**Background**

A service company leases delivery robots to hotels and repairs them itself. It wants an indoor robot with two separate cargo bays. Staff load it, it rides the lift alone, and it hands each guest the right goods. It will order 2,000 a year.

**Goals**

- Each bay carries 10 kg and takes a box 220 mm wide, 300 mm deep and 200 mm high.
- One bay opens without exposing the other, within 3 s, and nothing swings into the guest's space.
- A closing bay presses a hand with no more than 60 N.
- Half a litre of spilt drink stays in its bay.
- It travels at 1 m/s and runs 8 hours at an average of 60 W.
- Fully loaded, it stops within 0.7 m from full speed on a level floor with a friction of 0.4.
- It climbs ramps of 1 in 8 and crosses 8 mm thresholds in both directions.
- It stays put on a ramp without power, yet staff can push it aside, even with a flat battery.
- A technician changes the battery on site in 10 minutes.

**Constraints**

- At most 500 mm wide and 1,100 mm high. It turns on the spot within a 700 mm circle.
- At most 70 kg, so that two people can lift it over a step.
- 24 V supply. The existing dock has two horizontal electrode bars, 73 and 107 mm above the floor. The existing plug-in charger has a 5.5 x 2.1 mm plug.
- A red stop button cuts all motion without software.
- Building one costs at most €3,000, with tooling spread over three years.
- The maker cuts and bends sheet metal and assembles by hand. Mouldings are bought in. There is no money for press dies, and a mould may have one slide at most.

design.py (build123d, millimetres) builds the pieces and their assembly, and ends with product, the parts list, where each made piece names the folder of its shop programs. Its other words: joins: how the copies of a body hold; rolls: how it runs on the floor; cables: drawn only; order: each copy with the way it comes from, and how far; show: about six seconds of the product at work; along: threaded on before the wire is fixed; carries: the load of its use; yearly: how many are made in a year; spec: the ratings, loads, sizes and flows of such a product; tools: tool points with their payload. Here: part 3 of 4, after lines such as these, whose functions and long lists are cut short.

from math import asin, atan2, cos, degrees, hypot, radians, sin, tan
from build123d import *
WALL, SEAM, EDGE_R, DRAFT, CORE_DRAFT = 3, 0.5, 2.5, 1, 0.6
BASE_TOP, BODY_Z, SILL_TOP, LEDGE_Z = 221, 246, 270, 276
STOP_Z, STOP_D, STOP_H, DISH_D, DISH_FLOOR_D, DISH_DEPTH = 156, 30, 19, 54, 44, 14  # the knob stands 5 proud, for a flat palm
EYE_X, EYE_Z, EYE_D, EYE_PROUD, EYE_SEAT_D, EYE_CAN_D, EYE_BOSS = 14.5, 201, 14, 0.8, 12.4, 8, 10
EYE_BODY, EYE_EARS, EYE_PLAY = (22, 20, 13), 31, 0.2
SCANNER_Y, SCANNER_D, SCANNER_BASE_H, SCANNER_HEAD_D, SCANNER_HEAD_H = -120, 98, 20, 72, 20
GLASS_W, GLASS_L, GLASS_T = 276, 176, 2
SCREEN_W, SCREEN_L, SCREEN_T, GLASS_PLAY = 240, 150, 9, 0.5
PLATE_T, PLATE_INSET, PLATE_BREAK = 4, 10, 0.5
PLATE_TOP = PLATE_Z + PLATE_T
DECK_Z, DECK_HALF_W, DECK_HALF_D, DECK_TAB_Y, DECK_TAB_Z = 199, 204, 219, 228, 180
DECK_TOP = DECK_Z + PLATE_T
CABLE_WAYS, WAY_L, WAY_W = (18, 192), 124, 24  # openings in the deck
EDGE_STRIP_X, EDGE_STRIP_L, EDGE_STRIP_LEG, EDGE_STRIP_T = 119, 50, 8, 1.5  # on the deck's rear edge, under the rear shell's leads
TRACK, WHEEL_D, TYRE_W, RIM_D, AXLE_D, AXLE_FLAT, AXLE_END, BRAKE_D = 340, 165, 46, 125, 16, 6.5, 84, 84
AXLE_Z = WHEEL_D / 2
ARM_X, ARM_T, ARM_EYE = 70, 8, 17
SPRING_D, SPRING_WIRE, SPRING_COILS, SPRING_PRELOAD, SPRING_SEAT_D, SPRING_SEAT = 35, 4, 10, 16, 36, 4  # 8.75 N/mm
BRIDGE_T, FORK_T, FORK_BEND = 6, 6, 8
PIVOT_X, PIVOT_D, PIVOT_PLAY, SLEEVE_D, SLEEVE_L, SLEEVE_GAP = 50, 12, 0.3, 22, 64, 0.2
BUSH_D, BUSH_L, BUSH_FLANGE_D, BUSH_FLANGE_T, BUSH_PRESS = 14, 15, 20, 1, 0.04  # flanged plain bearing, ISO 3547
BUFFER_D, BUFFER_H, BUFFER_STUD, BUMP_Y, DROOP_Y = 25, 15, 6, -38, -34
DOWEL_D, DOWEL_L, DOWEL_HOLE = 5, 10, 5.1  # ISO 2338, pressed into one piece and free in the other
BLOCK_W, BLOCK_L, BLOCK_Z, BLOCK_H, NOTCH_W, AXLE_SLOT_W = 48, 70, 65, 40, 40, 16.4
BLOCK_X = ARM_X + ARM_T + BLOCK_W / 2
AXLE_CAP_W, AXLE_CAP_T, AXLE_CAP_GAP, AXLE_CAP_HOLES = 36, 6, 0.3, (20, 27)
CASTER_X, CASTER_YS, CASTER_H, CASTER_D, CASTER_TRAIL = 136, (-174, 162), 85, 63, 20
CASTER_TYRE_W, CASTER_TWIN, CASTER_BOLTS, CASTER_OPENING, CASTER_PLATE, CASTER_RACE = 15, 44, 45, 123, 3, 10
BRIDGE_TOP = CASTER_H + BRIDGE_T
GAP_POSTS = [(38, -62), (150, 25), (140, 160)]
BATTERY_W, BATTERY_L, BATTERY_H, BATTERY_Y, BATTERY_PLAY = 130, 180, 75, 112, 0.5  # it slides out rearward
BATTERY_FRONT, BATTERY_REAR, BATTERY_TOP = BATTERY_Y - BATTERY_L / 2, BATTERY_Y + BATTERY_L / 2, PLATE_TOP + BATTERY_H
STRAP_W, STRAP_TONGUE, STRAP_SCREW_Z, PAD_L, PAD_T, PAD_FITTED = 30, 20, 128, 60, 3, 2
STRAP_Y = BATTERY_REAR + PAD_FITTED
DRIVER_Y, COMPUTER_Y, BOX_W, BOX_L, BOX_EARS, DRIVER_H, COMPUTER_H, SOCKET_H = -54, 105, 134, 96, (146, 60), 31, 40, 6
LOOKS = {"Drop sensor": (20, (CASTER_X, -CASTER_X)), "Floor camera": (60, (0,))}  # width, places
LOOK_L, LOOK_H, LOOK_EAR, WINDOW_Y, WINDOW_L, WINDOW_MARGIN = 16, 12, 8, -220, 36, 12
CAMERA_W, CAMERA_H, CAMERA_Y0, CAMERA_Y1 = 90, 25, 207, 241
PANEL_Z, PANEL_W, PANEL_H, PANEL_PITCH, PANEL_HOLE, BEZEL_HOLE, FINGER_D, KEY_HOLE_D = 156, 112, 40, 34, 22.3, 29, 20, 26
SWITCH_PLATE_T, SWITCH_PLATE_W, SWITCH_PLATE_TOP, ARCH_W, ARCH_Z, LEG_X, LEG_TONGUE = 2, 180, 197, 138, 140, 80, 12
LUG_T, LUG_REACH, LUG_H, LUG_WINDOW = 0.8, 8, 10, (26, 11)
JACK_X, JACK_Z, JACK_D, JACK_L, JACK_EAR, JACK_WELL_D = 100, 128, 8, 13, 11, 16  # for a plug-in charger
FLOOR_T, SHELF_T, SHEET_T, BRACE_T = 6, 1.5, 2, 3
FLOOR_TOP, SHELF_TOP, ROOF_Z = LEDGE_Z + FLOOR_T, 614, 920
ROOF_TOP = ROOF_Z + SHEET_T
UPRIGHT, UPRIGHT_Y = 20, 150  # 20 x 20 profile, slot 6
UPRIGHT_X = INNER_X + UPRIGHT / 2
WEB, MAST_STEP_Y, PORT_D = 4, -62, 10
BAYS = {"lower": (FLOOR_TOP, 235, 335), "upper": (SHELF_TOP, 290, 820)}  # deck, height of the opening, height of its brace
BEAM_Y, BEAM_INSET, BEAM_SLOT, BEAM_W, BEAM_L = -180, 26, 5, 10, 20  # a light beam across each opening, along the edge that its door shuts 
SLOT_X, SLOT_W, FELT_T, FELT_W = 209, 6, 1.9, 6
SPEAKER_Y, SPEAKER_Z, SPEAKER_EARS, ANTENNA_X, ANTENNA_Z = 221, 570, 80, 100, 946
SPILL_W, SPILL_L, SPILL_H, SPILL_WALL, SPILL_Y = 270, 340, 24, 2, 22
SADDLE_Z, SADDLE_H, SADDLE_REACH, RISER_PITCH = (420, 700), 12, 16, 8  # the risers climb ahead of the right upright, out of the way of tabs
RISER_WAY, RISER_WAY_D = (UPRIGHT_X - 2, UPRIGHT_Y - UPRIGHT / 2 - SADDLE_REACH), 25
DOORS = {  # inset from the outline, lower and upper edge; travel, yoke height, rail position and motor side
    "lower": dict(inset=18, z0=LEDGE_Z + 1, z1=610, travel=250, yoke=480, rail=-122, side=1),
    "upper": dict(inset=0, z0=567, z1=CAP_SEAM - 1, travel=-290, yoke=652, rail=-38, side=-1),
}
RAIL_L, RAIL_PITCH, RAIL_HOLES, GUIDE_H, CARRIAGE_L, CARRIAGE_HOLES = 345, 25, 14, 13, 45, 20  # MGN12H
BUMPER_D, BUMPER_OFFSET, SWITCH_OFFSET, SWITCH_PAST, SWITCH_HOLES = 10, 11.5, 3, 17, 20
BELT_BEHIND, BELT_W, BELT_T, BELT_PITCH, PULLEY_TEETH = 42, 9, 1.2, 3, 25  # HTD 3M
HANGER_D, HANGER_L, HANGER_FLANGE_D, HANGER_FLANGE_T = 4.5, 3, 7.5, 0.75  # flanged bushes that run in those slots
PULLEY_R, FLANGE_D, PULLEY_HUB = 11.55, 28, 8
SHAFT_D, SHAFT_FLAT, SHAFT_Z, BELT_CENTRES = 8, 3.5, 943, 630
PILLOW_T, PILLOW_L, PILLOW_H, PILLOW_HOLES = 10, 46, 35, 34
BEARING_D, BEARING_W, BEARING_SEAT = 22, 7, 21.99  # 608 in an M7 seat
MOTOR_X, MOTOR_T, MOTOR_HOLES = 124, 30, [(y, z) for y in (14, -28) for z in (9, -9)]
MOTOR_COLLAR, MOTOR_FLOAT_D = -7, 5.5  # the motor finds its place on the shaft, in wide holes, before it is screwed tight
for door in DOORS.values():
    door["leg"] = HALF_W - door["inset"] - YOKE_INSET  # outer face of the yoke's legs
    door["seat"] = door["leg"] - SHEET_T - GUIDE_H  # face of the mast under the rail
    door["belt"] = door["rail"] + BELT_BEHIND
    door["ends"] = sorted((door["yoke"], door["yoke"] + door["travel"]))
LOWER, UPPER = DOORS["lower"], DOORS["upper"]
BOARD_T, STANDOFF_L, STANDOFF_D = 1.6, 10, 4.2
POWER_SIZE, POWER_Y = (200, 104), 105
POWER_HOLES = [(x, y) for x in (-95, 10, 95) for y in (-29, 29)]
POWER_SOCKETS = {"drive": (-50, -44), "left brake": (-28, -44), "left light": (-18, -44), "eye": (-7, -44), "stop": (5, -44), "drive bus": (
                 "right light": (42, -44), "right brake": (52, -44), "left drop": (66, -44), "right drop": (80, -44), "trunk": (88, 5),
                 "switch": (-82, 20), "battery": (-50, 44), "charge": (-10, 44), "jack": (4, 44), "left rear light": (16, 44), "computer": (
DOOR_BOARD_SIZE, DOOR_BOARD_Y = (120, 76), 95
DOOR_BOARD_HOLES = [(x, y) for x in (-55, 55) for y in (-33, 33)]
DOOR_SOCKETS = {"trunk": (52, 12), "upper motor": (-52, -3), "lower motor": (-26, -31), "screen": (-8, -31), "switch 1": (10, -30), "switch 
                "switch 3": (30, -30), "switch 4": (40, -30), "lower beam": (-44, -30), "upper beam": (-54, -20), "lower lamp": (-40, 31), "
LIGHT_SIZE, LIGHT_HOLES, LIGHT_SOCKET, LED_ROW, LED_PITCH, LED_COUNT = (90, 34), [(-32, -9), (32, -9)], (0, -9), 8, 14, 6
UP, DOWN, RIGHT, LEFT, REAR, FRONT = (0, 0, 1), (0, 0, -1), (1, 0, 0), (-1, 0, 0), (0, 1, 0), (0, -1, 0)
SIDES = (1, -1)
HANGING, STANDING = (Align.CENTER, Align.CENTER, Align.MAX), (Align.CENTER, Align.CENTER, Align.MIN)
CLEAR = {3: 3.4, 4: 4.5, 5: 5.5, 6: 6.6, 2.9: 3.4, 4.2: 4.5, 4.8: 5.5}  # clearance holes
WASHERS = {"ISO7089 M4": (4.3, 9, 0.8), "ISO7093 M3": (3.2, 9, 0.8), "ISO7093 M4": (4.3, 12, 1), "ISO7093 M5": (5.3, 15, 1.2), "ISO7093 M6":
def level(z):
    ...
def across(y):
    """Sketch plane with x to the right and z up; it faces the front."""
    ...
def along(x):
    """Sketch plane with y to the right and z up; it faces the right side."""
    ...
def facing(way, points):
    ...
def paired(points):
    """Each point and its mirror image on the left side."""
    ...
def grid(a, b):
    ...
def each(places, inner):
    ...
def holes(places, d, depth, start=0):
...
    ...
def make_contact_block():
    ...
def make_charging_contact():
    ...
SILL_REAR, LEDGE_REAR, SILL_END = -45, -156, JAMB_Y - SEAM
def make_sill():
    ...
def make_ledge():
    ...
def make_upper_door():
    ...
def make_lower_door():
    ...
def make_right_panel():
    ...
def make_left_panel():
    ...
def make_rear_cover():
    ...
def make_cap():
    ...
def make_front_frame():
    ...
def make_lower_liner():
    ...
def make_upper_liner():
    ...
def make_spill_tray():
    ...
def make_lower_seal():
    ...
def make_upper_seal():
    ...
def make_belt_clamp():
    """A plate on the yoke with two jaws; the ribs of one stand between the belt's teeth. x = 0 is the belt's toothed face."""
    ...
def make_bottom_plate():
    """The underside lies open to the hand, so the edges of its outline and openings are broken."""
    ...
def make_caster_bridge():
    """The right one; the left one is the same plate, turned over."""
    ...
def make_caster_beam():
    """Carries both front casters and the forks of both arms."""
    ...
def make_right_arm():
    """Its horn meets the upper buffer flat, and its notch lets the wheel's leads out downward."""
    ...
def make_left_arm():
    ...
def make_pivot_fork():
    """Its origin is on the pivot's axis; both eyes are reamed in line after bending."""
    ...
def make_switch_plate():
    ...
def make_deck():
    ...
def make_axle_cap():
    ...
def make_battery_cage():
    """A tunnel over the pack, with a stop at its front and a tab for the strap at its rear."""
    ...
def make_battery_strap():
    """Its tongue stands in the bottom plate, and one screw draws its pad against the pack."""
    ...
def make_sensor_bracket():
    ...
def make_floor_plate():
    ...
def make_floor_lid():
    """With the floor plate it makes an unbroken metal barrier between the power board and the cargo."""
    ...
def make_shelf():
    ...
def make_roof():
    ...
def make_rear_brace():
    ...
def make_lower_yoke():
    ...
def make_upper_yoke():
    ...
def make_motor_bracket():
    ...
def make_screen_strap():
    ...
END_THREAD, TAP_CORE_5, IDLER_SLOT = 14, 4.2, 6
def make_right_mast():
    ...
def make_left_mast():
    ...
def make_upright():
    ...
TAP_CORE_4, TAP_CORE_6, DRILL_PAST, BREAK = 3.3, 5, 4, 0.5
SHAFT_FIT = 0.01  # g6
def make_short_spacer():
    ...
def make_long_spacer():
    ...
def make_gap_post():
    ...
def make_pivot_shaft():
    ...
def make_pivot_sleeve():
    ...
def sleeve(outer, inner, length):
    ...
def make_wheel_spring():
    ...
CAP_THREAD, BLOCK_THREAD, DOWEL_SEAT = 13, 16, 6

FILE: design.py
def make_axle_block():
    with BuildPart() as body:
        Box(BLOCK_W, BLOCK_L, BLOCK_H, align=STANDING)
        block((-BLOCK_W, BLOCK_W), (-NOTCH_W / 2, NOTCH_W / 2), (0, FLAT_Z + AXLE_CAP_GAP), Mode.SUBTRACT)
        with Locations(*facing(LEFT, [(-BLOCK_W / 2, 0, AXLE_Z - BLOCK_Z)])):
            CounterSinkHole(AXLE_D / 2, AXLE_D / 2 + BREAK, BLOCK_W, 90)  # H7
        block((-BLOCK_W, BLOCK_W), (-AXLE_SLOT_W / 2, AXLE_SLOT_W / 2), (0, AXLE_Z - BLOCK_Z), Mode.SUBTRACT)
        holes([Pos(0, 0, BLOCK_H)], SPRING_SEAT_D, SPRING_SEAT)
        chamfer(body.edges().filter_by(GeomType.CIRCLE).sort_by(Axis.Z)[-1], BREAK)
        holes(BLOCK_SCREWS, 6, BLOCK_THREAD, ARM_T)
        holes(BLOCK_SCREWS, TAP_CORE_6, BLOCK_THREAD + DRILL_PAST, ARM_T)
        holes(BLOCK_DOWELS, DOWEL_D, DOWEL_SEAT + 1)  # N7
        holes(BLOCK_DOWELS, DOWEL_D - 0.2, DOWEL_SEAT + DRILL_PAST)
        holes(CAP_SCREWS, 5, CAP_THREAD, AXLE_CAP_T + AXLE_CAP_GAP)
        holes(CAP_SCREWS, TAP_CORE_5, CAP_THREAD + DRILL_PAST, AXLE_CAP_T + AXLE_CAP_GAP)
    return body.part


PILLOW_THREAD, PILLOW_RELIEF = 10, 19

def make_bearing_block():
    seat = facing(RIGHT, [(0, 0, SHAFT_Z - ROOF_TOP)])
    with BuildPart() as body:
        block((-PILLOW_T, 0), (-PILLOW_L / 2, PILLOW_L / 2), (0, PILLOW_H))
        holes(seat, BEARING_SEAT, BEARING_W)
        holes(seat, PILLOW_RELIEF, PILLOW_T)
        chamfer(body.edges().filter_by(GeomType.CIRCLE).sort_by(Axis.X)[-1], BREAK)
        holes(PILLOW_SCREWS, 4, PILLOW_THREAD, SHEET_T)
        holes(PILLOW_SCREWS, TAP_CORE_4, PILLOW_THREAD + DRILL_PAST, SHEET_T)
    return body.part


FLAT_L, SHAFT_PAST = 6, 12


def cross_shaft(name):
    with BuildPart() as shaft:
        Cylinder((SHAFT_D - SHAFT_FIT) / 2, 2 * (DOORS[name]["seat"] + SHAFT_PAST), rotation=(0, 90, 0))
        chamfer(shaft.edges().filter_by(GeomType.CIRCLE), BREAK)
        for at in SET_SCREWS[name]:
            block((at.position.X - FLAT_L / 2, at.position.X + FLAT_L / 2), (-SHAFT_D, SHAFT_D), (SHAFT_FLAT, SHAFT_D), Mode.SUBTRACT)
    return shaft.part


def make_lower_shaft():
    return cross_shaft("lower")


def make_upper_shaft():
    return cross_shaft("upper")


# ================================================================ circuit boards
BOARD_R, BOARD_HOLE = 3, 3.2


def board(size, mounts):
    with BuildPart() as laminate:
        with BuildSketch():
            RectangleRounded(*size, BOARD_R)
            with Locations(*mounts):
                Circle(BOARD_HOLE / 2, mode=Mode.SUBTRACT)
        extrude(amount=BOARD_T)
    return laminate.part


def make_power_board():
    return board(POWER_SIZE, POWER_HOLES)


def make_door_board():
    return board(DOOR_BOARD_SIZE, DOOR_BOARD_HOLES)


def make_light_board():
    return board(LIGHT_SIZE, LIGHT_HOLES)


# ================================================================ bought parts
HEADS = {"ISO7380": {3: (5.7, 1.65), 4: (7.6, 2.2), 5: (9.5, 2.75), 6: (10.5, 3.3)}, "ISO4762": {3: (5.5, 3), 5: (8.5, 5)}, "ISO7045": {3: (5.6, 2.4)},
         "TAPPING": {2.9: (5.5, 2.4), 4.2: (8, 3.5), 4.8: (9.1, 4)}, "ISO10642": {3: (6.7, 1.85), 5: (11.2, 3.1), 6: (13.4, 3.7)}, "ISO4026": {4: (4, 0)}}


def screw_size(spec):
    kind, size = spec.split()
    return kind, *map(float, size.lstrip("M").split("x"))


def make_screw(spec):
    kind, d, length = screw_size(spec)
    wide, high = HEADS[kind][d]
    r, h = d / 2, wide / 2
    tip = [(0, -length), (0.1 * d, -length), (r, 0.8 * d - length)] if kind == "TAPPING" else [(0, -length), (0.38 * d, -length), (r, 0.12 * d - length)]
    head = {"ISO7380": [(r, 0), (h, 0), (h, 0.15 * high), (0.9 * h, 0.4 * high), (0.42 * h, high)], "ISO4762": [(r, 0), (h, 0), (h, 0.9 * high), (0.9 * h, high)],
            "ISO10642": [(r, -high), (h, 0)], "ISO4026": [(r, 0)]}.get(kind, [(r, 0), (h, 0), (h, 0.55 * high), (0.62 * h, high)])
    with BuildPart() as screw:
        turned(tip + head + [(0, head[-1][1])])
        with BuildSketch(level(head[-1][1])):
            if kind in ("TAPPING", "ISO7045"):
                Rectangle(0.9 * d, 0.2 * d)
                Rectangle(0.2 * d, 0.9 * d)
            else:
                RegularPolygon(d * (0.4 if kind == "ISO4762" else 0.29), 6, major_radius=False)
        extrude(amount=-0.35 * d, mode=Mode.SUBTRACT)
    return screw.part


def nut(d, flats, high):
    with BuildPart() as body:
        with BuildSketch():
            RegularPolygon(flats / 2, 6, major_radius=False)
            Circle(d / 2, mode=Mode.SUBTRACT)
        extrude(amount=high)
    return body.part


LOCK_NUT_SIZES = {4: (7, 3.2, 5), 5: (8, 4.7, 6.2), 6: (10, 5.2, 7)}  # ISO 10511: across flats, hexagon, height


def make_lock_nut(d):
    flats, hexagon, high = LOCK_NUT_SIZES[d]
    with BuildPart() as body:
        add(nut(d, flats, hexagon))
        turned([(d / 2, hexagon), (0.47 * flats, hexagon), (0.4 * flats, high), (d / 2, high)])
    return body.part


def make_panel_nut():
    return nut(22, 26, 4)


def make_jack_nut():
    return nut(JACK_D, 11, 2)


def make_washer(spec):
    bore, outside, t = WASHERS[spec]
    return sleeve(outside, bore, t)


def make_dowel():
    with BuildPart() as pin:
        Cylinder(DOWEL_D / 2, DOWEL_L, align=STANDING)
        chamfer(pin.edges().filter_by(GeomType.CIRCLE), BREAK)
    return pin.part


def make_slot_nut():
    """Its sprung ball presses on the slot's floor, so the nut stays where it is put."""
    with BuildPart() as body:
        extrude(profile(across(11), symmetric([(2.9, -0.4), (2.9, -1.8), (5, -1.8), (5, -3.3), (3.4, -5)])), amount=16)
        with Locations((0, 7, -4.25)):
            Sphere(1.75)
        holes([Pos()], 4, 6)
    return body.part


def make_standoff():
    return sleeve(STANDOFF_D, 3, STANDOFF_L)


def make_hub_stator():
    face = BLOCK_X + BLOCK_W / 2 - TRACK / 2
    r = AXLE_D / 2 - SHAFT_FIT
    brake = [(11, face + 2), (BRAKE_D / 2 - 2, face + 2), (BRAKE_D / 2, face + 4), (BRAKE_D / 2, -23.5)]
    with BuildPart() as stator:
        turned([(0, -AXLE_END), (r - 0.8, -AXLE_END), (r, 0.8 - AXLE_END), (r, face), (11, face), *brake, (8.5, -23.5), (8.5, -14), (54, -14), (54, 14), (8.5, 14), (8.5, 19), (0, 19)], Axis.X)
        block((-AXLE_END, face), (-AXLE_D, AXLE_D), (-AXLE_D, -AXLE_FLAT), Mode.SUBTRACT)
    return stator.part


def make_hub_rotor():
    r, half = RIM_D / 2, TYRE_W / 2
    with BuildPart() as rotor:
        turned([(8.55, -half), (22, -half), (26, 4 - half), (r - 5, 4 - half), (r - 5, -half), (r, -half), (r, half), (r - 5, half), (r - 5, half - 4), (26, half - 4), (22, half), (0, half),
                (0, 19.5), (8.55, 19.5), (8.55, 14.5), (54.5, 14.5), (54.5, -14.5), (8.55, -14.5)], Axis.X)
    return rotor.part


def make_tyre():
    r, half = WHEEL_D / 2, TYRE_W / 2
    with BuildPart() as tyre:
        revolve(profile(Plane.XZ, [(-half, RIM_D / 2), (half, RIM_D / 2), (half, r), (-half, r)], 9, (2, 3)), Axis.X)
        for x in (-8, 8):
            turned([(r - 2, x - 1), (r + 1, x - 1), (r + 1, x + 1), (r - 2, x + 1)], Axis.X, Mode.SUBTRACT)
    return tyre.part


def make_pivot_bush():
    bore, r, flange = PIVOT_D / 2 + 0.02, (BUSH_D + BUSH_PRESS) / 2, BUSH_FLANGE_D / 2
    with BuildPart() as bush:
        turned([(bore, BUSH_FLANGE_T - BUSH_L), (r - 0.3, BUSH_FLANGE_T - BUSH_L), (r, BUSH_FLANGE_T + 0.8 - BUSH_L), (r, 0), (flange, 0), (flange, BUSH_FLANGE_T), (bore, BUSH_FLANGE_T)])
    return bush.part


def make_hanger_bush():
    r, flange, under = HANGER_D / 2, HANGER_FLANGE_D / 2, HANGER_L - HANGER_FLANGE_T
    with BuildPart() as bush:
        turned([(1.5, 0), (r, 0), (r, under), (flange, under), (flange, HANGER_L), (1.5, HANGER_L)])
    return bush.part


def make_arm_buffer():
    with BuildPart() as buffer:
        turned([(0, -BUFFER_STUD), (3, -BUFFER_STUD), (3, 0), (BUFFER_D / 2, 0), (BUFFER_D / 2, BUFFER_H), (0, BUFFER_H)])
    return buffer.part


CASTER_AXLE = (0, CASTER_TRAIL, CASTER_D / 2)


def make_caster_mount():
    with BuildPart() as mount:
        with BuildSketch(level(CASTER_H)):
            RectangleRounded(CASTER_BOLTS + 15, CASTER_BOLTS + 15, 7)
            with Locations(*grid(CASTER_BOLTS, CASTER_BOLTS)):
                Circle(CLEAR[6] / 2, mode=Mode.SUBTRACT)
        extrude(amount=-CASTER_PLATE)
        under = CASTER_H - CASTER_PLATE
        turned([(0, under), (22, under), (22, under - CASTER_RACE), (6, under - CASTER_RACE), (6, under - 20), (0, under - 20)])
    return mount.part


def make_caster_fork():
    top, (_, y, z) = CASTER_H - CASTER_PLATE - CASTER_RACE, CASTER_AXLE
    with BuildPart() as fork:
        turned([(0, top), (22, top), (22, top - 6), (0, top - 6)])
        extrude(profile(along(0), [(-16, top - 6), (-14, z + 10), (y - 6, z - 16), (y + 16, z - 10), (y + 14, z + 16), (16, top - 6)], 8, (1, 2, 3, 4)), amount=(CASTER_TWIN - CASTER_TYRE_W) / 2 - 0.5, both=True)
        holes([Pos(0, 0, top)], 12.1, 14)
        holes(facing(RIGHT, [(CASTER_D, y, z)]), 8.1, 2 * CASTER_D)
    return fork.part


def make_caster_wheels():
    inner, outer, r = (CASTER_TWIN - CASTER_TYRE_W) / 2, (CASTER_TWIN + CASTER_TYRE_W) / 2, CASTER_D / 2
    with BuildPart() as wheels:
        turned([(0, 0), (4, 0), (4, inner), (r, inner), (r, outer), (r - 7, outer), (r - 9, outer - 2), (0, outer - 2)], Axis.X)
        fillet(wheels.edges().filter_by(GeomType.CIRCLE).group_by(SortBy.RADIUS)[-1], 2)
        mirror(about=Plane.YZ)
    return wheels.part


BATTERY_SOCKET = (-49, CABLE_WAYS[1] - BATTERY_Y)
DRIVER_SOCKETS = {"power": (-20, 35), "bus": (28, 35), "right motor": (55, -10), "left motor": (-55, -10)}
COMPUTER_SOCKETS = {"power": (12, 41), "camera": (-14, 41), "port": (0, 23), "network": (-56, 41), "scanner": (-49, -41), "floor camera": (49, -41), "front camera": (-49, -20)}


def sockets(points, z):
    for x, y in points:
        block((x - 7, x + 7), (y - 4, y + 4), (z, z + SOCKET_H))


def make_battery():
    with BuildPart() as pack:
        Box(BATTERY_W, BATTERY_L, BATTERY_H, align=STANDING)
        fillet(pack.edges(), 4)
        sockets([BATTERY_SOCKET], BATTERY_H)
    return pack.part


def make_battery_pad():
    with BuildPart() as pad:
        Box(STRAP_W, PAD_L, PAD_T, align=STANDING)
    return pad.part


def make_ring_lug():
    with BuildPart() as lug:
        with BuildSketch():
            SlotCenterPoint((LUG_REACH / 2, 0), (0, 0), 8)
            Circle(4.3 / 2, mode=Mode.SUBTRACT)
        extrude(amount=LUG_T)
        with Locations((LUG_REACH, 0)):
            Cylinder(2.5, LUG_H, align=STANDING)
    return lug.part


def finned_box(high, plugs):
    with BuildPart() as unit:
        Box(BOX_W, BOX_L, high, align=STANDING)
        Box(BOX_EARS[0] + 10, BOX_EARS[1] + 16, 2, align=STANDING)
        holes(EAR_SCREWS, CLEAR[4], 2)
        for k in range(-4, 5):
            block((8 * k - 2.5, 8 * k + 2.5), (-BOX_L / 2, 12), (high - 6, high), Mode.SUBTRACT)
        sockets(plugs.values(), high)
    return unit.part


def make_wheel_driver():
    return finned_box(DRIVER_H, DRIVER_SOCKETS)


def make_computer():
    return finned_box(COMPUTER_H, COMPUTER_SOCKETS)


def floor_sensor(name, lenses):
    width = LOOKS[name][0]
    with BuildPart() as sensor:
        Box(width + 2 * LOOK_EAR, LOOK_L, 2, align=STANDING)
        Box(width, LOOK_L, LOOK_H, align=STANDING)
        holes(LOOK_EARS[name], CLEAR[3], 2)
        holes(facing(FRONT, [(x, -LOOK_L / 2, LOOK_H / 2 + 1) for x in lenses]), 6, 1)
    return sensor.part


def make_drop_sensor():
    return floor_sensor("Drop sensor", (-4, 4))


def make_floor_camera():
    return floor_sensor("Floor camera", (-20, 0, 20))


def make_beam_sensor():
    with BuildPart() as sensor:
        Box(BEAM_W, BEAM_W, BEAM_L, align=(Align.MAX, Align.CENTER, Align.CENTER))
        holes(facing(RIGHT, [(0, 0, 0)]), BEAM_SLOT - 1, 1)
    return sensor.part


def make_jack():
    with BuildPart() as jack:
        turned([(0, -JACK_L), (3.25, -JACK_L), (3.25, -JACK_D), (JACK_D / 2, -JACK_D), (JACK_D / 2, 0), (5, 0), (5, 2), (2.8, 2), (2.8, -7), (1, -7), (1, 1), (0, 1)])
    return jack.part


def make_scanner_base():
    with BuildPart() as base:
        Cylinder(SCANNER_D / 2, SCANNER_BASE_H, align=STANDING)
        fillet(base.edges().sort_by(Axis.Z)[-1], 2)
        block((-7, 7), (0, SCANNER_D / 2 + 3), (6, 14))
        holes([Pos(0, 0, SCANNER_BASE_H)], 20.1, 10)
        holes(SCANNER_SCREWS, 3, 7, PLATE_T)
    return base.part


def make_scanner_head():
    low, r = SCANNER_BASE_H + 0.5, SCANNER_HEAD_D / 2
    with BuildPart() as head:
        turned([(0, low - 10), (10, low - 10), (10, low), (r, low), (r - 1, low + SCANNER_HEAD_H - 2), (r - 3, low + SCANNER_HEAD_H), (0, low + SCANNER_HEAD_H)])
        holes(facing(FRONT, paired([(11, -r, low + 10)])), 12, 8)
    return head.part


def make_camera():
    with BuildPart() as camera:
        with BuildSketch(across(0)):
            with Locations((0, CAMERA_H / 2)):
                RectangleRounded(CAMERA_W, CAMERA_H, 8)
        extrude(amount=CAMERA_Y0 - CAMERA_Y1)
        holes(facing(REAR, [(x, CAMERA_Y1 - CAMERA_Y0, CAMERA_H / 2) for x in (-28, 0, 28)]), 11, 1.5)
        holes(CAMERA_SCREWS, 3, 7, PLATE_T)
    return camera.part


PANEL_THREAD, STOP_BODY, SWITCH_BODY, PORT_BODY, STOP_STROKE, EYE_CAN_L = 14, 40, 48, 28, 4, 13


def panel_part(length, face):
    with BuildPart() as part:
        turned([(0, -length), (10, -length), (10, -PANEL_THREAD), (11, -PANEL_THREAD), (11, 0), (13.5, 0), (13.5, 3), (12.5, 4)] + face)
    return part.part


def make_stop_switch():
    return panel_part(STOP_BODY, [(7.05, 4), (7.05, -8), (0, -8)])


def make_stop_knob():
    r, low = STOP_D / 2, 4 + STOP_STROKE
    with BuildPart() as knob:
        turned([(0, -3), (7, -3), (7, low), (r, low), (r, STOP_H), (0, STOP_H)])
        fillet(knob.edges().filter_by(GeomType.CIRCLE).sort_by(Axis.Z)[-1], 4)
    return knob.part


def make_panel_switch():
    return panel_part(SWITCH_BODY, [(8, 4), (8, 6), (0, 6)])


def make_key_switch():
    with BuildPart() as switch:
        add(make_panel_switch())
        block((-1, 1), (-4, 4), (-10, 6), Mode.SUBTRACT)  # keyway
    return switch.part


def make_service_port():
    with BuildPart() as port:
        add(panel_part(PORT_BODY, [(0, 4)]))
        block((-6.25, 6.25), (-2.55, 2.55), (-5, 4), Mode.SUBTRACT)  # USB type A
    return port.part


def make_eye_sleeve():
    """A barb holds it behind its boss, and a lip backs the sensor against a finger."""
    bore, seat, end = EYE_CAN_D / 2, EYE_SEAT_D / 2, -EYE_CAN_L - 1.5
    with BuildPart() as ring:
        turned([(bore, -EYE_CAN_L), (bore - 1.5, -EYE_CAN_L), (bore - 1.5, end), (seat - 0.6, end), (seat + 0.6, -EYE_BOSS), (seat + 0.15, -EYE_BOSS), (seat + 0.15, 0),
                (EYE_D / 2, 0), (EYE_D / 2 - 0.5, EYE_PROUD), (bore, EYE_PROUD)])
    return ring.part


def make_eye():
    with BuildPart() as can:
        Cylinder(EYE_CAN_D / 2 + 0.15, EYE_CAN_L, align=HANGING)
        chamfer(can.edges().filter_by(GeomType.CIRCLE), BREAK)
    return can.part


def make_front_camera():
    """Its nose holds the lens within a ring of emitters."""
    r, lens = EYE_D / 2, EYE_CAN_D / 2
    with BuildPart() as camera:
        turned([(0, -EYE_BOSS), (r, -EYE_BOSS), (r, 0), (r - 0.5, EYE_PROUD), (lens, EYE_PROUD), (lens, 0), (0, 0)])
        with Locations((0, 0, -EYE_BOSS)):
            Box(*EYE_BODY, align=HANGING)
            Box(EYE_EARS + 7, 8, 2, align=HANGING)
        holes(EYE_SCREWS, CLEAR[2.9], 2)
    return camera.part


def grommet(length, width, t):
    with BuildPart() as ring:
        for grow, z0, z1, mode in ((2, -1.5, 0, Mode.ADD), (0, 0, t, Mode.ADD), (2, t, t + 1.5, Mode.ADD), (-1.5, -1.5, t + 1.5, Mode.SUBTRACT)):
            with BuildSketch(level(z0)):
                SlotOverall(length + 2 * grow, width + 2 * grow) if length > width else Circle(width / 2 + grow)
            extrude(amount=z1 - z0, mode=mode)
    return ring.part


def make_deck_grommet():
    return grommet(WAY_L, WAY_W, PLATE_T)


def make_roof_grommet():
    return grommet(ROOF_WAY_D, ROOF_WAY_D, SHEET_T)


def make_riser_grommet(t):
    return grommet(RISER_WAY_D, RISER_WAY_D, t)


def make_edge_strip():
    t = EDGE_STRIP_T
    back = [(-EDGE_STRIP_LEG, -t), (t, -t), (t, PLATE_T + t), (-EDGE_STRIP_LEG, PLATE_T + t)]
    with BuildPart() as strip:
        extrude(profile(along(0), back, t, (1, 2)), amount=EDGE_STRIP_L / 2, both=True)
        block((-EDGE_STRIP_L, EDGE_STRIP_L), (-EDGE_STRIP_LEG, 0), (0, PLATE_T), Mode.SUBTRACT)
    return strip.part


def make_cable_saddle():
    with BuildPart() as saddle:
        with BuildSketch():
            with Locations((0, SADDLE_REACH)):
                SlotCenterToCenter(RISER_PITCH, 9)
                SlotCenterToCenter(RISER_PITCH, 6.6, mode=Mode.SUBTRACT)
            Rectangle(UPRIGHT - 2, 2, align=(Align.CENTER, Align.MIN))
            Rectangle(4, SADDLE_REACH - 4, align=(Align.CENTER, Align.MIN))
        extrude(amount=SADDLE_H / 2, both=True)
    return saddle.part


def make_rail():
    with BuildPart() as rail:
        Box(12, RAIL_L, 8, align=STANDING)
        holes(RAIL_BORES, 3.5, 3.5)
        holes(RAIL_BORES, 6, 4.5, -4.5)
    return rail.part


CARRIAGE_THREADS = [Pos(*p, GUIDE_H) for p in grid(CARRIAGE_HOLES, CARRIAGE_HOLES)]


def make_carriage():
    with BuildPart() as carriage:
        block((-13.5, 13.5), (-CARRIAGE_L / 2, CARRIAGE_L / 2), (3, GUIDE_H))
        block((-6.02, 6.02), (-CARRIAGE_L, CARRIAGE_L), (0, 8.02), Mode.SUBTRACT)
        holes(CARRIAGE_THREADS, 3, 4)
    return carriage.part


def make_bumper():
    with BuildPart() as bumper:
        turned([(0, -WEB), (1.5, -WEB), (1.5, 0), (BUMPER_D / 2, 0), (BUMPER_D / 2, 10), (0, 10)])
    return bumper.part


def make_end_switch():
    with BuildPart() as switch:
        Box(8, SWITCH_HOLES + 6, 4, align=STANDING)
        Box(8, 12, 10, align=STANDING)
        holes([Pos(0, s * SWITCH_HOLES / 2, 4) for s in SIDES], CLEAR[3], 4)
    return switch.part


def toothed_wheel(bore):
    with BuildPart() as wheel:
        with BuildSketch(level(1.5)):
            Circle(PULLEY_R)
            with PolarLocations(PULLEY_R - 0.3, PULLEY_TEETH):
                Circle(0.95, mode=Mode.SUBTRACT)
        extrude(amount=BELT_W + 1)
        with Locations((0, 0, 1), (0, 0, BELT_W + 3)):
            Cylinder(FLANGE_D / 2, 1)
        holes([Pos(0, 0, GUIDE_H)], bore, GUIDE_H)
    return wheel.part


def make_pulley():
    with BuildPart() as pulley:
        add(toothed_wheel(SHAFT_D))
        turned([(4, -PULLEY_HUB), (6, -PULLEY_HUB), (6, 0.5 - PULLEY_HUB), (9, 0.5 - PULLEY_HUB), (9, 0.5), (4, 0.5)])
        holes(facing(RIGHT, [(9, 0, -3.5)]), 4, 9)
    return pulley.part


def make_idler_wheel():
    return toothed_wheel(10.1)


def make_idler_hub():
    return sleeve(10, 5.1, GUIDE_H)


def make_belt():  # its teeth are left undrawn
    with BuildPart() as belt:
        with BuildSketch(level(2)):
            SlotCenterToCenter(BELT_CENTRES, 2 * (PULLEY_R + BELT_T), rotation=90)
            SlotCenterToCenter(BELT_CENTRES, 2 * PULLEY_R, rotation=90, mode=Mode.SUBTRACT)
        extrude(amount=BELT_W)
    return belt.part


def make_outer_ring():
    return sleeve(BEARING_D, 12.6, BEARING_W)


def make_inner_ring():
    return sleeve(12.5, SHAFT_D, BEARING_W)


MOTOR_SOCKET = (-3, -91, 0)


def make_door_motor():
    with BuildPart() as motor:
        extrude(profile(along(0), [(-38, -20), (20, -20), (20, 20), (-38, 20)], 4), amount=MOTOR_T)
        holes(facing(RIGHT, [(MOTOR_T, 0, 0)]), 14.1, MOTOR_T)
        with Locations(facing(REAR, [(MOTOR_T / 2, -38, 0)])[0]):
            Cylinder(15.5, 47, align=HANGING)
            Cylinder(14.5, 59, align=HANGING)
        block((MOTOR_SOCKET[0], 5), (MOTOR_SOCKET[1] - 4, MOTOR_SOCKET[1] + 4), (-6, 6))
        holes(MOTOR_SCREWS, 4, 8, SHEET_T)
    return motor.part


def make_door_motor_output():
    with BuildPart() as output:
        turned([(4, MOTOR_COLLAR - 4), (9, MOTOR_COLLAR - 4), (9, MOTOR_COLLAR + 4), (7, MOTOR_COLLAR + 4), (7, MOTOR_T), (4, MOTOR_T)], Axis.X)
        holes([Pos(MOTOR_COLLAR, 0, 9)], 4, 9)
    return output.part


SCREEN_SOCKET_Y, SCREEN_SOCKET_Z = 63, SCREEN_BACK - 4


def make_screen():
    with BuildPart() as screen:
        with BuildSketch():
            RectangleRounded(GLASS_W, GLASS_L, 6)
        extrude(amount=-GLASS_T)
        with BuildSketch(level(-GLASS_T)):
            RectangleRounded(SCREEN_W, SCREEN_L, 6)
        extrude(amount=-SCREEN_T)
        block((-85, 85), (SCREEN_SOCKET_Y - 5, SCREEN_SOCKET_Y + 5), (SCREEN_SOCKET_Z, SCREEN_BACK))
        holes(SCREEN_SCREWS, 3, 5, SHELF_T)
    return screen.part


def make_speaker():
    with BuildPart() as speaker:
        Box(SPEAKER_EARS + 10, 40, 2, align=STANDING)
        Box(56, 36, 18, align=STANDING)
        holes(SPEAKER_SCREWS, CLEAR[3], 2)
    return speaker.part


def make_antenna():
    with BuildPart() as strip:
        Box(50, 12, 1, align=STANDING)
    return strip.part


def make_felt():  # its 2 mm are drawn as they lie against the yoke
    with BuildPart() as strip:
        Box(FELT_T, FELT_W, FELT_L, align=STANDING)
    return strip.part


# ================================================================ fasteners
# Machine screws that have no lock nut come with a dry polyamide patch (DIN 267-28). No liquid thread locker is used anywhere: it cracks ABS and PC.
# Those that clamp plastic bear on large washers and are driven to 0.8 N m (M4) or 0.4 N m (M3) over the patch's own torque, which keeps each seat under 14 MPa.
REAR_END = ENDS[1]
LIGHT_BOARDS = each(ENDS, STRIP_BOARDS) + list(LAMPS.values())
WASHED = {
    "pivot": ("ISO7093 M6", each(PIVOTS, SHAFT_ENDS)), "stud": ("ISO7093 M5", STUDS), "motor": ("ISO7089 M4", each(MOTORS, MOTOR_SCREWS)),
    "tab": ("ISO7093 M4", TABS), "skirt": ("ISO7093 M4", SKIRT_SCREWS), "sill": ("ISO7093 M4", SILL_SCREWS), "ledge": ("ISO7093 M4", LEDGE_SCREWS),
    "contact": ("ISO7093 M4", each([REAR_END * CONTACT_BLOCK], CONTACT_SCREWS)),
    "fascia": ("ISO7093 M3", FASCIA_SCREWS), "tail": ("ISO7093 M3", each([REAR_END], TAIL_SCREWS)), "cover": ("ISO7093 M3", each(BRACES, COVER_SCREWS)),
}
WASHER_NAMES = {"ISO7093 M6": "Washer M6", "ISO7093 M5": "Washer M5", "ISO7089 M4": "Washer M4", "ISO7093 M4": "Large washer M4", "ISO7093 M3": "Large washer M3"}
ON_WASHERS = {group: lifted(places, WASHERS[spec][2]) for group, (spec, places) in WASHED.items()}

SCREWS = {
    "plate": ("ISO7380 M6x12", PLATE_SCREWS), "deck": ("ISO7380 M6x12", DECK_SCREWS), "post": ("ISO7380 M6x12", POST_SCREWS),
    "fork": ("ISO7380 M6x12", each(PIVOTS, FORK_SCREWS)), "pivot": ("ISO7380 M6x12", ON_WASHERS["pivot"]),
    "caster": ("ISO7380 M6x20", CASTER_SCREWS), "block": ("ISO10642 M6x20", each(BLOCKS, BLOCK_SCREWS)), "floor": ("ISO10642 M6x16", FLOOR_SCREWS), "axle": ("ISO4762 M5x16", each(BLOCKS, CAP_SCREWS)),
    "foot": ("ISO10642 M5x16", FOOT_SCREWS), "roof": ("ISO7380 M5x12", ROOF_SCREWS), "idler": ("ISO7380 M5x25", flipped([at * Pos(0, 0, -WEB) for at in IDLERS])),
    "cage": ("ISO7380 M4x6", CAGE_SCREWS), "strap": ("ISO7380 M4x6", STRAP_SCREWS), "box": ("ISO7380 M4x6", each(BOXES, EAR_SCREWS)), "shelf": ("ISO7380 M4x6", SHELF_SCREWS),
    "lug": ("ISO7380 M4x6", each(LUGS, [Pos(0, 0, LUG_T)])), "switch plate": ("ISO7380 M4x6", each([REAR_END], SWITCH_PLATE_SCREWS)), "lid": ("ISO10642 M3x8", LID_SCREWS),
    "skirt": ("ISO7380 M4x8", ON_WASHERS["skirt"]), "brace": ("ISO7380 M4x8", each(BRACES, BRACE_SCREWS)), "sill": ("ISO7380 M4x8", ON_WASHERS["sill"]),
    "motor": ("ISO7380 M4x8", ON_WASHERS["motor"]), "tab": ("ISO7380 M4x8", ON_WASHERS["tab"]),
    "bracket": ("ISO7380 M4x10", each(MOTORS, BRACKET_SCREWS)), "contact": ("ISO7380 M4x10", ON_WASHERS["contact"]),
    "pillow": ("ISO7380 M4x10", each(PILLOWS, PILLOW_SCREWS)), "ledge": ("ISO7380 M4x14", ON_WASHERS["ledge"]),
    "lower set": ("ISO4026 M4x5", SET_SCREWS["lower"]), "upper set": ("ISO4026 M4x5", SET_SCREWS["upper"]),
    "fascia": ("ISO7380 M3x8", ON_WASHERS["fascia"]), "tail": ("ISO7380 M3x8", ON_WASHERS["tail"]), "cover": ("ISO7380 M3x8", ON_WASHERS["cover"]),
    "screen": ("ISO7380 M3x5", each([SCREEN], SCREEN_SCREWS)), "carriage": ("ISO7380 M3x5", CARRIAGE_SCREWS), "look": ("ISO7380 M3x5", LOOK_SCREWS),
    "speaker": ("ISO7380 M3x5", each([SPEAKER], SPEAKER_SCREWS)),
    "scanner": ("ISO7380 M3x8", each([SCANNER], SCANNER_SCREWS)), "camera": ("ISO7380 M3x8", each([CAMERA], CAMERA_SCREWS)), "switch": ("ISO7380 M3x8", SWITCH_SCREWS),
    "rail": ("ISO4762 M3x8", RAIL_SCREWS), "power board": ("ISO7045 M3x6", POWER_SCREWS), "door board": ("ISO7045 M3x6", DOOR_BOARD_SCREWS),
    "screen foot": ("TAPPING 2.9x8", each(SCREEN_STRAPS, SCREEN_FEET)),
    "light": ("TAPPING 2.9x9.5", each(LIGHT_BOARDS, LIGHT_SCREWS)), "hatch": ("TAPPING 2.9x9.5", each([REAR_END * HATCH], HATCH_SCREWS)), "clamp": ("TAPPING 2.9x9.5", CLAMP_SCREWS),
    "lower door": ("TAPPING 2.9x9.5", DOOR_SCREWS["lower"]), "upper door": ("TAPPING 2.9x9.5", DOOR_SCREWS["upper"]), "eye": ("TAPPING 2.9x9.5", each([CAMERA_EYE], EYE_SCREWS)),
    "liner": ("TAPPING 4.2x13", each(BRACES, LINER_SCREWS)), "top": ("TAPPING 4.8x32", TOP_SCREWS), "stud": ("TAPPING 4.8x32", ON_WASHERS["stud"]),
}
LOCK_NUTS = {4: behind(SCREWS["bracket"][1], 2 * SHEET_T), 5: behind(SCREWS["idler"][1], WEB + GUIDE_H), 6: behind(CASTER_SCREWS, BRIDGE_T + CASTER_PLATE)}
DOWELS = lifted(each(BLOCKS, BLOCK_DOWELS) + each(PIVOTS, FORK_PINS), -DOWEL_SEAT)
SCREW_WORDS = {"ISO7380": "Button screw", "ISO4762": "Cap screw", "ISO7045": "Pan screw", "ISO10642": "Countersunk screw", "ISO4026": "Set screw", "TAPPING": "Tapping screw"}


def screw_name(spec):
    kind, size = spec.split()
    return f"{SCREW_WORDS[kind]} {size}"


def screws(spec):
    return copies(make_screw(spec), [at for size, places in SCREWS.values() if size == spec for at in places])


def washers(spec):
    return copies(make_washer(spec), [at for size, places in WASHED.values() if size == spec for at in places])


def copies(piece, places):
    return [at * piece for at in places]


def named(group, part=0, of=1):
    """(copy, place) of a group's screws, or of one of its equal parts."""
    spec, places = SCREWS[group]
    earlier = list(SCREWS)[:list(SCREWS).index(group)]
    first = sum(len(SCREWS[g][1]) for g in earlier if SCREWS[g][0] == spec)
    every, share = [(f"{screw_name(spec)}-{first + k + 1}", at) for k, at in enumerate(places)], len(places) // of
    return every[part * share:(part + 1) * share]


def screwed(group, part=0, of=1):
    return [name for name, _ in named(group, part, of)]


if __name__ == "__main__":
    assembly = Compound(children=[
        make_bottom_plate(),  # Bottom plate-1
        *copies(make_short_spacer(), [Pos(*p, PLATE_TOP) for p in STACKS]),  # Short spacer
        *copies(make_long_spacer(), [Pos(*p, BRIDGE_TOP) for p in STACKS]),  # Long spacer
        *copies(make_caster_bridge(), [Pos(), Pos(0, 0, CASTER_H + BRIDGE_TOP) * Rot(0, 180, 0)]),  # Caster bridge
        make_caster_beam(),  # Caster beam-1
        make_deck(),  # Deck-1
        *copies(make_gap_post(), [Pos(*p, DECK_TOP) for p in paired(GAP_POSTS)]),  # Gap post
        make_right_arm(),  # Right arm-1
        make_left_arm(),  # Left arm-1
        *copies(make_wheel_spring(), SPRINGS),  # Wheel spring
        *copies(make_pivot_sleeve(), PIVOTS),  # Pivot sleeve
        *copies(make_pivot_bush(), each(PIVOTS, SLEEVE_ENDS)),  # Pivot bush
        *copies(make_pivot_shaft(), PIVOTS),  # Pivot shaft
        *copies(make_pivot_fork(), PIVOTS),  # Pivot fork
        *copies(make_arm_buffer(), DROOP_BUFFERS + DECK_BUFFERS),  # Arm buffer
        *copies(make_dowel(), DOWELS),  # Dowel
        *copies(make_axle_block(), BLOCKS),  # Axle block
        *copies(make_axle_cap(), BLOCKS),  # Axle cap
        *copies(make_hub_stator(), WHEELS),  # Hub motor stator
        *copies(make_hub_rotor(), WHEELS),  # Hub motor rotor
        *copies(make_tyre(), WHEELS),  # Tyre
        *copies(make_caster_mount(), CASTERS),  # Caster mount
        *copies(make_caster_fork(), CASTERS),  # Caster fork
        *copies(make_caster_wheels(), each(CASTERS, [Pos(*CASTER_AXLE)])),  # Caster wheels
        make_battery_cage(),  # Battery cage-1
        Pos(0, BATTERY_Y, PLATE_TOP) * make_battery(),  # Battery-1
        make_battery_strap(),  # Battery strap-1
        across(STRAP_Y).location * Pos(0, PLATE_TOP + BATTERY_H / 2) * make_battery_pad(),  # Battery pad-1
        BOXES[0] * make_wheel_driver(),  # Wheel driver-1
        BOXES[1] * make_computer(),  # Navigation computer-1
        make_sensor_bracket(),  # Sensor bracket-1
        *copies(make_drop_sensor(), LOOK_PLACES["Drop sensor"]),  # Drop sensor
        LOOK_PLACES["Floor camera"][0] * make_floor_camera(),  # Floor camera-1
        SCANNER * make_scanner_base(),  # Scanner base-1
        SCANNER * make_scanner_head(),  # Scanner head-1
        CAMERA * make_camera(),  # Depth camera-1
        POWER_BOARD * make_power_board(),  # Power board-1
        DOOR_BOARD * make_door_board(),  # Door board-1
        *copies(make_light_board(), LIGHT_BOARDS),  # Light board
        *copies(make_standoff(), [at * Pos(0, 0, -BOARD_T - STANDOFF_L) for at in POWER_SCREWS + DOOR_BOARD_SCREWS]),  # Standoff
        *copies(make_deck_grommet(), [Pos(0, y, DECK_Z) for y in CABLE_WAYS]),  # Deck grommet
        *copies(make_edge_strip(), [Pos(s * EDGE_STRIP_X, DECK_HALF_D, DECK_Z) for s in SIDES]),  # Edge strip
        Pos(*ROOF_WAY, ROOF_Z) * make_roof_grommet(),  # Roof grommet-1
        Pos(*RISER_WAY, LEDGE_Z) * make_riser_grommet(FLOOR_T),  # Floor grommet-1
        Pos(*RISER_WAY, ROOF_Z) * make_riser_grommet(SHEET_T),  # Riser grommet-1
        make_front_shell(),  # Front shell-1
        REAR_END * make_rear_shell(),  # Rear shell-1
        *copies(make_right_lens(), ENDS),  # Right lens
        *copies(make_left_lens(), ENDS),  # Left lens
        STOP[0] * make_stop_switch(),  # Stop switch-1
        STOP[0] * make_stop_knob(),  # Stop knob-1
        SONIC_EYE * make_eye_sleeve(),  # Eye sleeve-1
        SONIC_EYE * make_eye(),  # Ultrasonic eye-1
        CAMERA_EYE * make_front_camera(),  # Front camera-1
        REAR_END * make_switch_plate(),  # Switch plate-1
        REAR_END * PANEL[0] * make_panel_switch(),  # Main switch-1
        REAR_END * PANEL[1] * make_service_port(),  # Service port-1
        REAR_END * PANEL[2] * make_key_switch(),  # Brake release-1
        *copies(make_panel_nut(), behind(STOP, WALL) + behind(each([REAR_END], PANEL), SWITCH_PLATE_T)),  # Panel nut
        REAR_END * JACK[0] * make_jack(),  # Charging jack-1
        REAR_END * behind(JACK, SWITCH_PLATE_T)[0] * make_jack_nut(),  # Jack nut-1
        REAR_END * HATCH * make_service_hatch(),  # Service hatch-1
        REAR_END * CONTACT_BLOCK * make_contact_block(),  # Contact block-1
        *copies(make_charging_contact(), each([REAR_END * CONTACT_BLOCK], CONTACTS)),  # Charging contact
        *copies(make_ring_lug(), LUGS),  # Ring lug
        make_floor_plate(),  # Floor plate-1
        make_floor_lid(),  # Floor lid-1
        make_sill(),  # Sill-1
        make_ledge(),  # Ledge-1
        make_right_mast(),  # Right mast-1
        make_left_mast(),  # Left mast-1
        *copies(make_upright(), [Pos(s * UPRIGHT_X, UPRIGHT_Y, FLOOR_TOP) for s in SIDES]),  # Upright
        *copies(make_slot_nut(), SLOT_NUTS),  # Slot nut
        *copies(make_cable_saddle(), SADDLES),  # Cable saddle
        make_shelf(),  # Shelf-1
        make_roof(),  # Roof-1
        *copies(make_rail(), RAILS),  # Rail
        *copies(make_carriage(), CARRIAGES),  # Carriage
        *copies(make_bumper(), BUMPERS),  # Door buffer
        *copies(make_end_switch(), SWITCHES),  # End switch
        *copies(make_idler_hub(), IDLERS),  # Idler hub
        *copies(make_idler_wheel(), IDLERS),  # Idler wheel
        *copies(make_bearing_block(), PILLOWS),  # Bearing block
        *copies(make_outer_ring(), BEARINGS),  # Bearing outer ring
        *copies(make_inner_ring(), BEARINGS),  # Bearing inner ring
        Pos(0, LOWER["belt"], SHAFT_Z) * make_lower_shaft(),  # Lower shaft-1
        Pos(0, UPPER["belt"], SHAFT_Z) * make_upper_shaft(),  # Upper shaft-1
        *copies(make_pulley(), PULLEYS),  # Pulley
        *copies(make_belt(), BELTS),  # Belt
        *copies(make_belt_clamp(), CLAMPS),  # Belt clamp
        *copies(make_hanger_bush(), HANGERS),  # Hanger bush
        *copies(make_motor_bracket(), MOTORS),  # Motor bracket
        *copies(make_door_motor(), MOTORS),  # Door motor
        *copies(make_door_motor_output(), MOTORS),  # Door motor output
        make_front_frame(),  # Front frame-1
        make_lower_seal(),  # Lower seal-1
        make_upper_seal(),  # Upper seal-1
        *copies(make_beam_sensor(), BEAMS),  # Beam sensor
        *copies(make_felt(), FELTS),  # Slot felt
        make_lower_yoke(),  # Lower yoke-1
        make_lower_door(),  # Lower door-1
        make_upper_yoke(),  # Upper yoke-1
        make_upper_door(),  # Upper door-1
        make_cap(),  # Top cap-1
        SCREEN * make_screen(),  # Screen-1
        *copies(make_screen_strap(), SCREEN_STRAPS),  # Screen strap
        make_right_panel(),  # Right panel-1
        make_left_panel(),  # Left panel-1
        make_lower_liner(),  # Lower liner-1
        make_upper_liner(),  # Upper liner-1
        *copies(make_spill_tray(), [Pos(0, SPILL_Y, deck + WALL) for deck, _, _ in BAYS.values()]),  # Spill tray
        *copies(make_rear_brace(), BRACES),  # Rear brace
        make_rear_cover(),  # Rear cover-1
        SPEAKER * make_speaker(),  # Speaker-1
        *copies(make_antenna(), ANTENNAS),  # Antenna
        *copies(make_lock_nut(6), LOCK_NUTS[6]),  # Lock nut M6
        *copies(make_lock_nut(5), LOCK_NUTS[5]),  # Lock nut M5
        *copies(make_lock_nut(4), LOCK_NUTS[4]),  # Lock nut M4
        *washers("ISO7093 M6"),  # Washer M6
        *washers("ISO7093 M5"),  # Washer M5
        *washers("ISO7089 M4"),  # Washer M4
        *washers("ISO7093 M4"),  # Large washer M4
        *washers("ISO7093 M3"),  # Large washer M3
        *screws("ISO7380 M6x20"),  # Button screw M6x20
        *screws("ISO7380 M6x12"),  # Button screw M6x12
        *screws("ISO10642 M6x20"),  # Countersunk screw M6x20
        *screws("ISO10642 M6x16"),  # Countersunk screw M6x16
        *screws("ISO4762 M5x16"),  # Cap screw M5x16
        *screws("ISO7380 M5x25"),  # Button screw M5x25
        *screws("ISO10642 M5x16"),  # Countersunk screw M5x16
        *screws("ISO7380 M5x12"),  # Button screw M5x12
        *screws("ISO7380 M4x14"),  # Button screw M4x14
        *screws("ISO7380 M4x10"),  # Button screw M4x10
        *screws("ISO7380 M4x8"),  # Button screw M4x8
        *screws("ISO7380 M4x6"),  # Button screw M4x6
        *screws("ISO4026 M4x5"),  # Set screw M4x5
        *screws("ISO7380 M3x8"),  # Button screw M3x8
        *screws("ISO10642 M3x8"),  # Countersunk screw M3x8
        *screws("ISO7380 M3x5"),  # Button screw M3x5
        *screws("ISO4762 M3x8"),  # Cap screw M3x8
        *screws("ISO7045 M3x6"),  # Pan screw M3x6
        *screws("TAPPING 2.9x8"),  # Tapping screw 2.9x8
        *screws("TAPPING 2.9x9.5"),  # Tapping screw 2.9x9.5
        *screws("TAPPING 4.2x13"),  # Tapping screw 4.2x13
        *screws("TAPPING 4.8x32"),  # Tapping screw 4.8x32
    ])


# ================================================================ cables
LOW_RUN_Z, LOOM_Z, ROOF_RUN_Z, ATTIC_Z, RISER_TOP, REAR_RISER_Y = 135, 252, 932, 953, 944, 228
LOOP_LANES, LOOP_ENDS, LOOP_Z, SHELL_RUN_Y = (106, 127), (20, 205), DECK_TOP + EDGE_STRIP_T, 236
BEND = 3.05  # bend radius, in diameters


def xyz(v):
    return [round(c, 3) + 0.0 for c in Vector(v)]


def spot(place, *point):
    return tuple((place * Pos(*point)).position)


def lead(d, colour, corners, rides=None):
    """A cable along straight runs with rounded corners; its first bend may ride on a moving body."""
    corners = [Vector(p) for p in corners]
    ways = [(b - a).normalized() for a, b in zip(corners, corners[1:])]
    through = [(corners[0], ways[0])]
    for p, a, b in zip(corners[1:], ways, ways[1:]):
        back = BEND * d * tan(radians(a.get_angle(b)) / 2)
        through += [(p - a * back, a), (p + b * back, b)]
    through.append((corners[-1], ways[-1]))
    through = [t for t, before in zip(through, [None] + through) if not before or (t[0] - before[0]).length > 0.5]
    return {"d": d, "finish": f"{colour} rubber", "through": [[rides if rides and k < 3 else "frame", xyz(p), xyz(way)] for k, (p, way) in enumerate(through)]}


def from_power(socket, lane, z, shift=0, over=LOOM_Z):
    """Up from a socket of the power board, over, and down through the nearer opening in the deck to z."""
    x, y, top = spot(POWER_BOARD, POWER_SOCKETS[socket][0] + shift, POWER_SOCKETS[socket][1], BOARD_T)
    way = CABLE_WAYS[y > POWER_Y]
    return [(x, y, top), (x, y, over), (lane, way, over), (lane, way, z)]


def down_to(point, z):
    return [(*point[:2], z), point]


def driver(socket):
    return spot(BOXES[0], *DRIVER_SOCKETS[socket], DRIVER_H + SOCKET_H)


def computer(socket, lane=None):
    """Down through the nearer opening in the deck, and up into a socket under the computer."""
    x, y, z = spot(BOXES[1], *COMPUTER_SOCKETS[socket], COMPUTER_H + SOCKET_H)
    return [(x if lane is None else lane, CABLE_WAYS[y > COMPUTER_Y], LOW_RUN_Z), (x, y, LOW_RUN_Z), (x, y, z)]


def from_sill(at):
    """Out of the back of a floor sensor, and level under its bracket."""
    x, y, z = spot(at, 0, LOOK_L / 2 + 5, LOOK_H / 2 + 1)
    return [spot(at, 0, LOOK_L / 2, LOOK_H / 2 + 1), (x, y, z), (x, LEDGE_REAR + 10, z)]


def door_board(socket):
    return spot(DOOR_BOARD, *DOOR_SOCKETS[socket], BOARD_T)


def screen(x):
    return down_to(spot(SCREEN, x, SCREEN_SOCKET_Y, SCREEN_SOCKET_Z), ATTIC_Z)


def over_roof(socket):
    """Under the cross shafts, then up and down into a socket on the door board's front edge."""
    x = door_board(socket)[0]
    return [(x, 12, ROOF_RUN_Z), (x, 36, ATTIC_Z)] + down_to(door_board(socket), ATTIC_Z)


def service_loop(socket, side, z, over, shift=0):
    """From a socket on the power board's rear edge into a bight that lies loose on the deck. It pays out so far that the lead is plugged with the rear shell 260 back."""
    x, y, top = spot(POWER_BOARD, POWER_SOCKETS[socket][0] + shift, POWER_SOCKETS[socket][1], BOARD_T)
    inner, outer = (side * lane for lane in LOOP_LANES)
    front, rear = LOOP_ENDS
    return [(x, y, top), (x, y, over), (inner, rear - z + LOOP_Z, over), (inner, rear - z + LOOP_Z, z), (inner, front, z), (outer, front, z), (outer, rear, z)]

def base_cables():
    front, rear = CABLE_WAYS
    floor_camera, jack = from_sill(LOOK_PLACES["Floor camera"][0]), spot(REAR_END * JACK[0], 0, 0, -JACK_L)
    out = [
        lead(7, "red", from_power("battery", BATTERY_SOCKET[0], BATTERY_TOP + SOCKET_H)),
        lead(7, "red", from_power("drive", -48, 170) + down_to(driver("power"), 170)),
        lead(7, "red", from_power("switch", -PANEL_PITCH, PANEL_Z + 10, over=LOOM_Z + 12)),
        lead(3, "grey", from_power("release", PANEL_PITCH, PANEL_Z + 10, over=LOOM_Z + 6)),
        lead(3, "grey", from_power("drive bus", 28, 172) + down_to(driver("bus"), 172)),
        lead(4, "yellow", from_power("stop", 0, 175) + [(0, -110, 175), (0, -150, STOP_Z), spot(STOP[0], 0, 0, -STOP_BODY)]),
        lead(5, "black", from_power("computer", 4, 0)[:-1] + computer("power", 4)),
        lead(4, "red", from_power("jack", -57, 180, over=LOOM_Z + 18) + [(jack[0], rear, JACK_Z + 30), (jack[0], rear, JACK_Z), jack]),
        lead(4, "blue", [spot(SCANNER, 0, SCANNER_D / 2 + 3, 10), (0, -40, DECK_TOP + 10), (49, -8, 226), (49, front, 226)] + computer("scanner")),
        lead(4, "blue", floor_camera + [(0, -20, floor_camera[-1][2]), (-38, front, floor_camera[-1][2])] + computer("floor camera", -38)),
        lead(4, "blue", [spot(CAMERA, 14, 0, CAMERA_H / 2), (14, rear, DECK_TOP + CAMERA_H / 2)] + computer("camera")),
        lead(4, "blue", [spot(REAR_END * PANEL[1], 0, 0, -PORT_BODY), (0, 182, PANEL_Z), (0, 162, LOW_RUN_Z)] + computer("port")[1:]),
        lead(4, "blue", [spot(CAMERA_EYE, 0, -6, -EYE_BOSS - EYE_BODY[2]), (EYE_X, -208, EYE_Z - 6), (EYE_X, -172, 182), (EYE_X, front, 182)] + computer("front camera", EYE_X)),
        lead(2.5, "grey", from_power("eye", -9, 182) + [(-EYE_X, -172, 182), (-EYE_X, -214, EYE_Z), spot(SONIC_EYE, 0, 0, -EYE_CAN_L)]),
    ]
    for k, (colour, shift, at) in enumerate(zip(("red", "black"), (2.5, -2.5), LUGS)):
        (x, y, z), lane, layer = spot(at, LUG_REACH, 0, LUG_H), -76 - 5 * k, LOOP_Z + 9 - 3.5 * k
        on_shell = [(lane - 22, SHELL_RUN_Y, layer), (lane, SHELL_RUN_Y, layer), (lane, SHELL_RUN_Y, z + 8), (-55, SHELL_RUN_Y, z), (x, y - 16, z), (x, y, z)]
        out.append(lead(3, colour, service_loop("charge", -1, layer, LOOM_Z - 12 - 4 * k, shift) + on_shell))
    for s, side, drop, ahead, astern in zip(SIDES, ("right", "left"), LOOK_PLACES["Drop sensor"], STRIP_BOARDS, STRIP_BOARDS[::-1]):
        axle = s * (TRACK / 2 - AXLE_END)  # both leads rise from it in bows that take the arm's travel
        out.append(lead(6, "black", [(axle, 2.5, AXLE_Z), (s * 42, 2.5, AXLE_Z), (s * 42, 2.5, 148)] + down_to(driver(f"{side} motor"), 148), f"{side} arm"))
        loop = [(axle, -3, AXLE_Z), (s * 56, -3, AXLE_Z), (s * 56, -3, 104), (s * 62, -26, 134), (s * 62, front, 164)]
        out.append(lead(3, "orange", loop + from_power(f"{side} brake", s * 57, 184, over=LOOM_Z - 12)[::-1], f"{side} arm"))
        plug = spot(POWER_BOARD, *POWER_SOCKETS[f"{side} drop"], BOARD_T)
        out.append(lead(2.5, "grey", from_sill(drop) + [(s * 80, -90, LEDGE_Z - 5), (s * 80, -20, LEDGE_Z - 5)] + down_to(plug, LEDGE_Z - 5)))
        plug, lane = spot(ahead, *LIGHT_SOCKET, 0), 8 + s * 30
        out.append(lead(3.2, "white", from_power(f"{side} light", lane, 188) + [(lane, -168, 188), (plug[0], -176, 188), (plug[0], -196, plug[2]), plug]))
        plug = spot(REAR_END * astern, *LIGHT_SOCKET, 0)
        on_shell = [(plug[0], 230, LOOP_Z + 2), (plug[0], 230, 184), (plug[0], 204, 184), (plug[0], 204, plug[2]), plug]
        out.append(lead(3.2, "white", service_loop(f"{side} rear light", s, LOOP_Z + 2, LOOM_Z - 8) + on_shell))
    return out
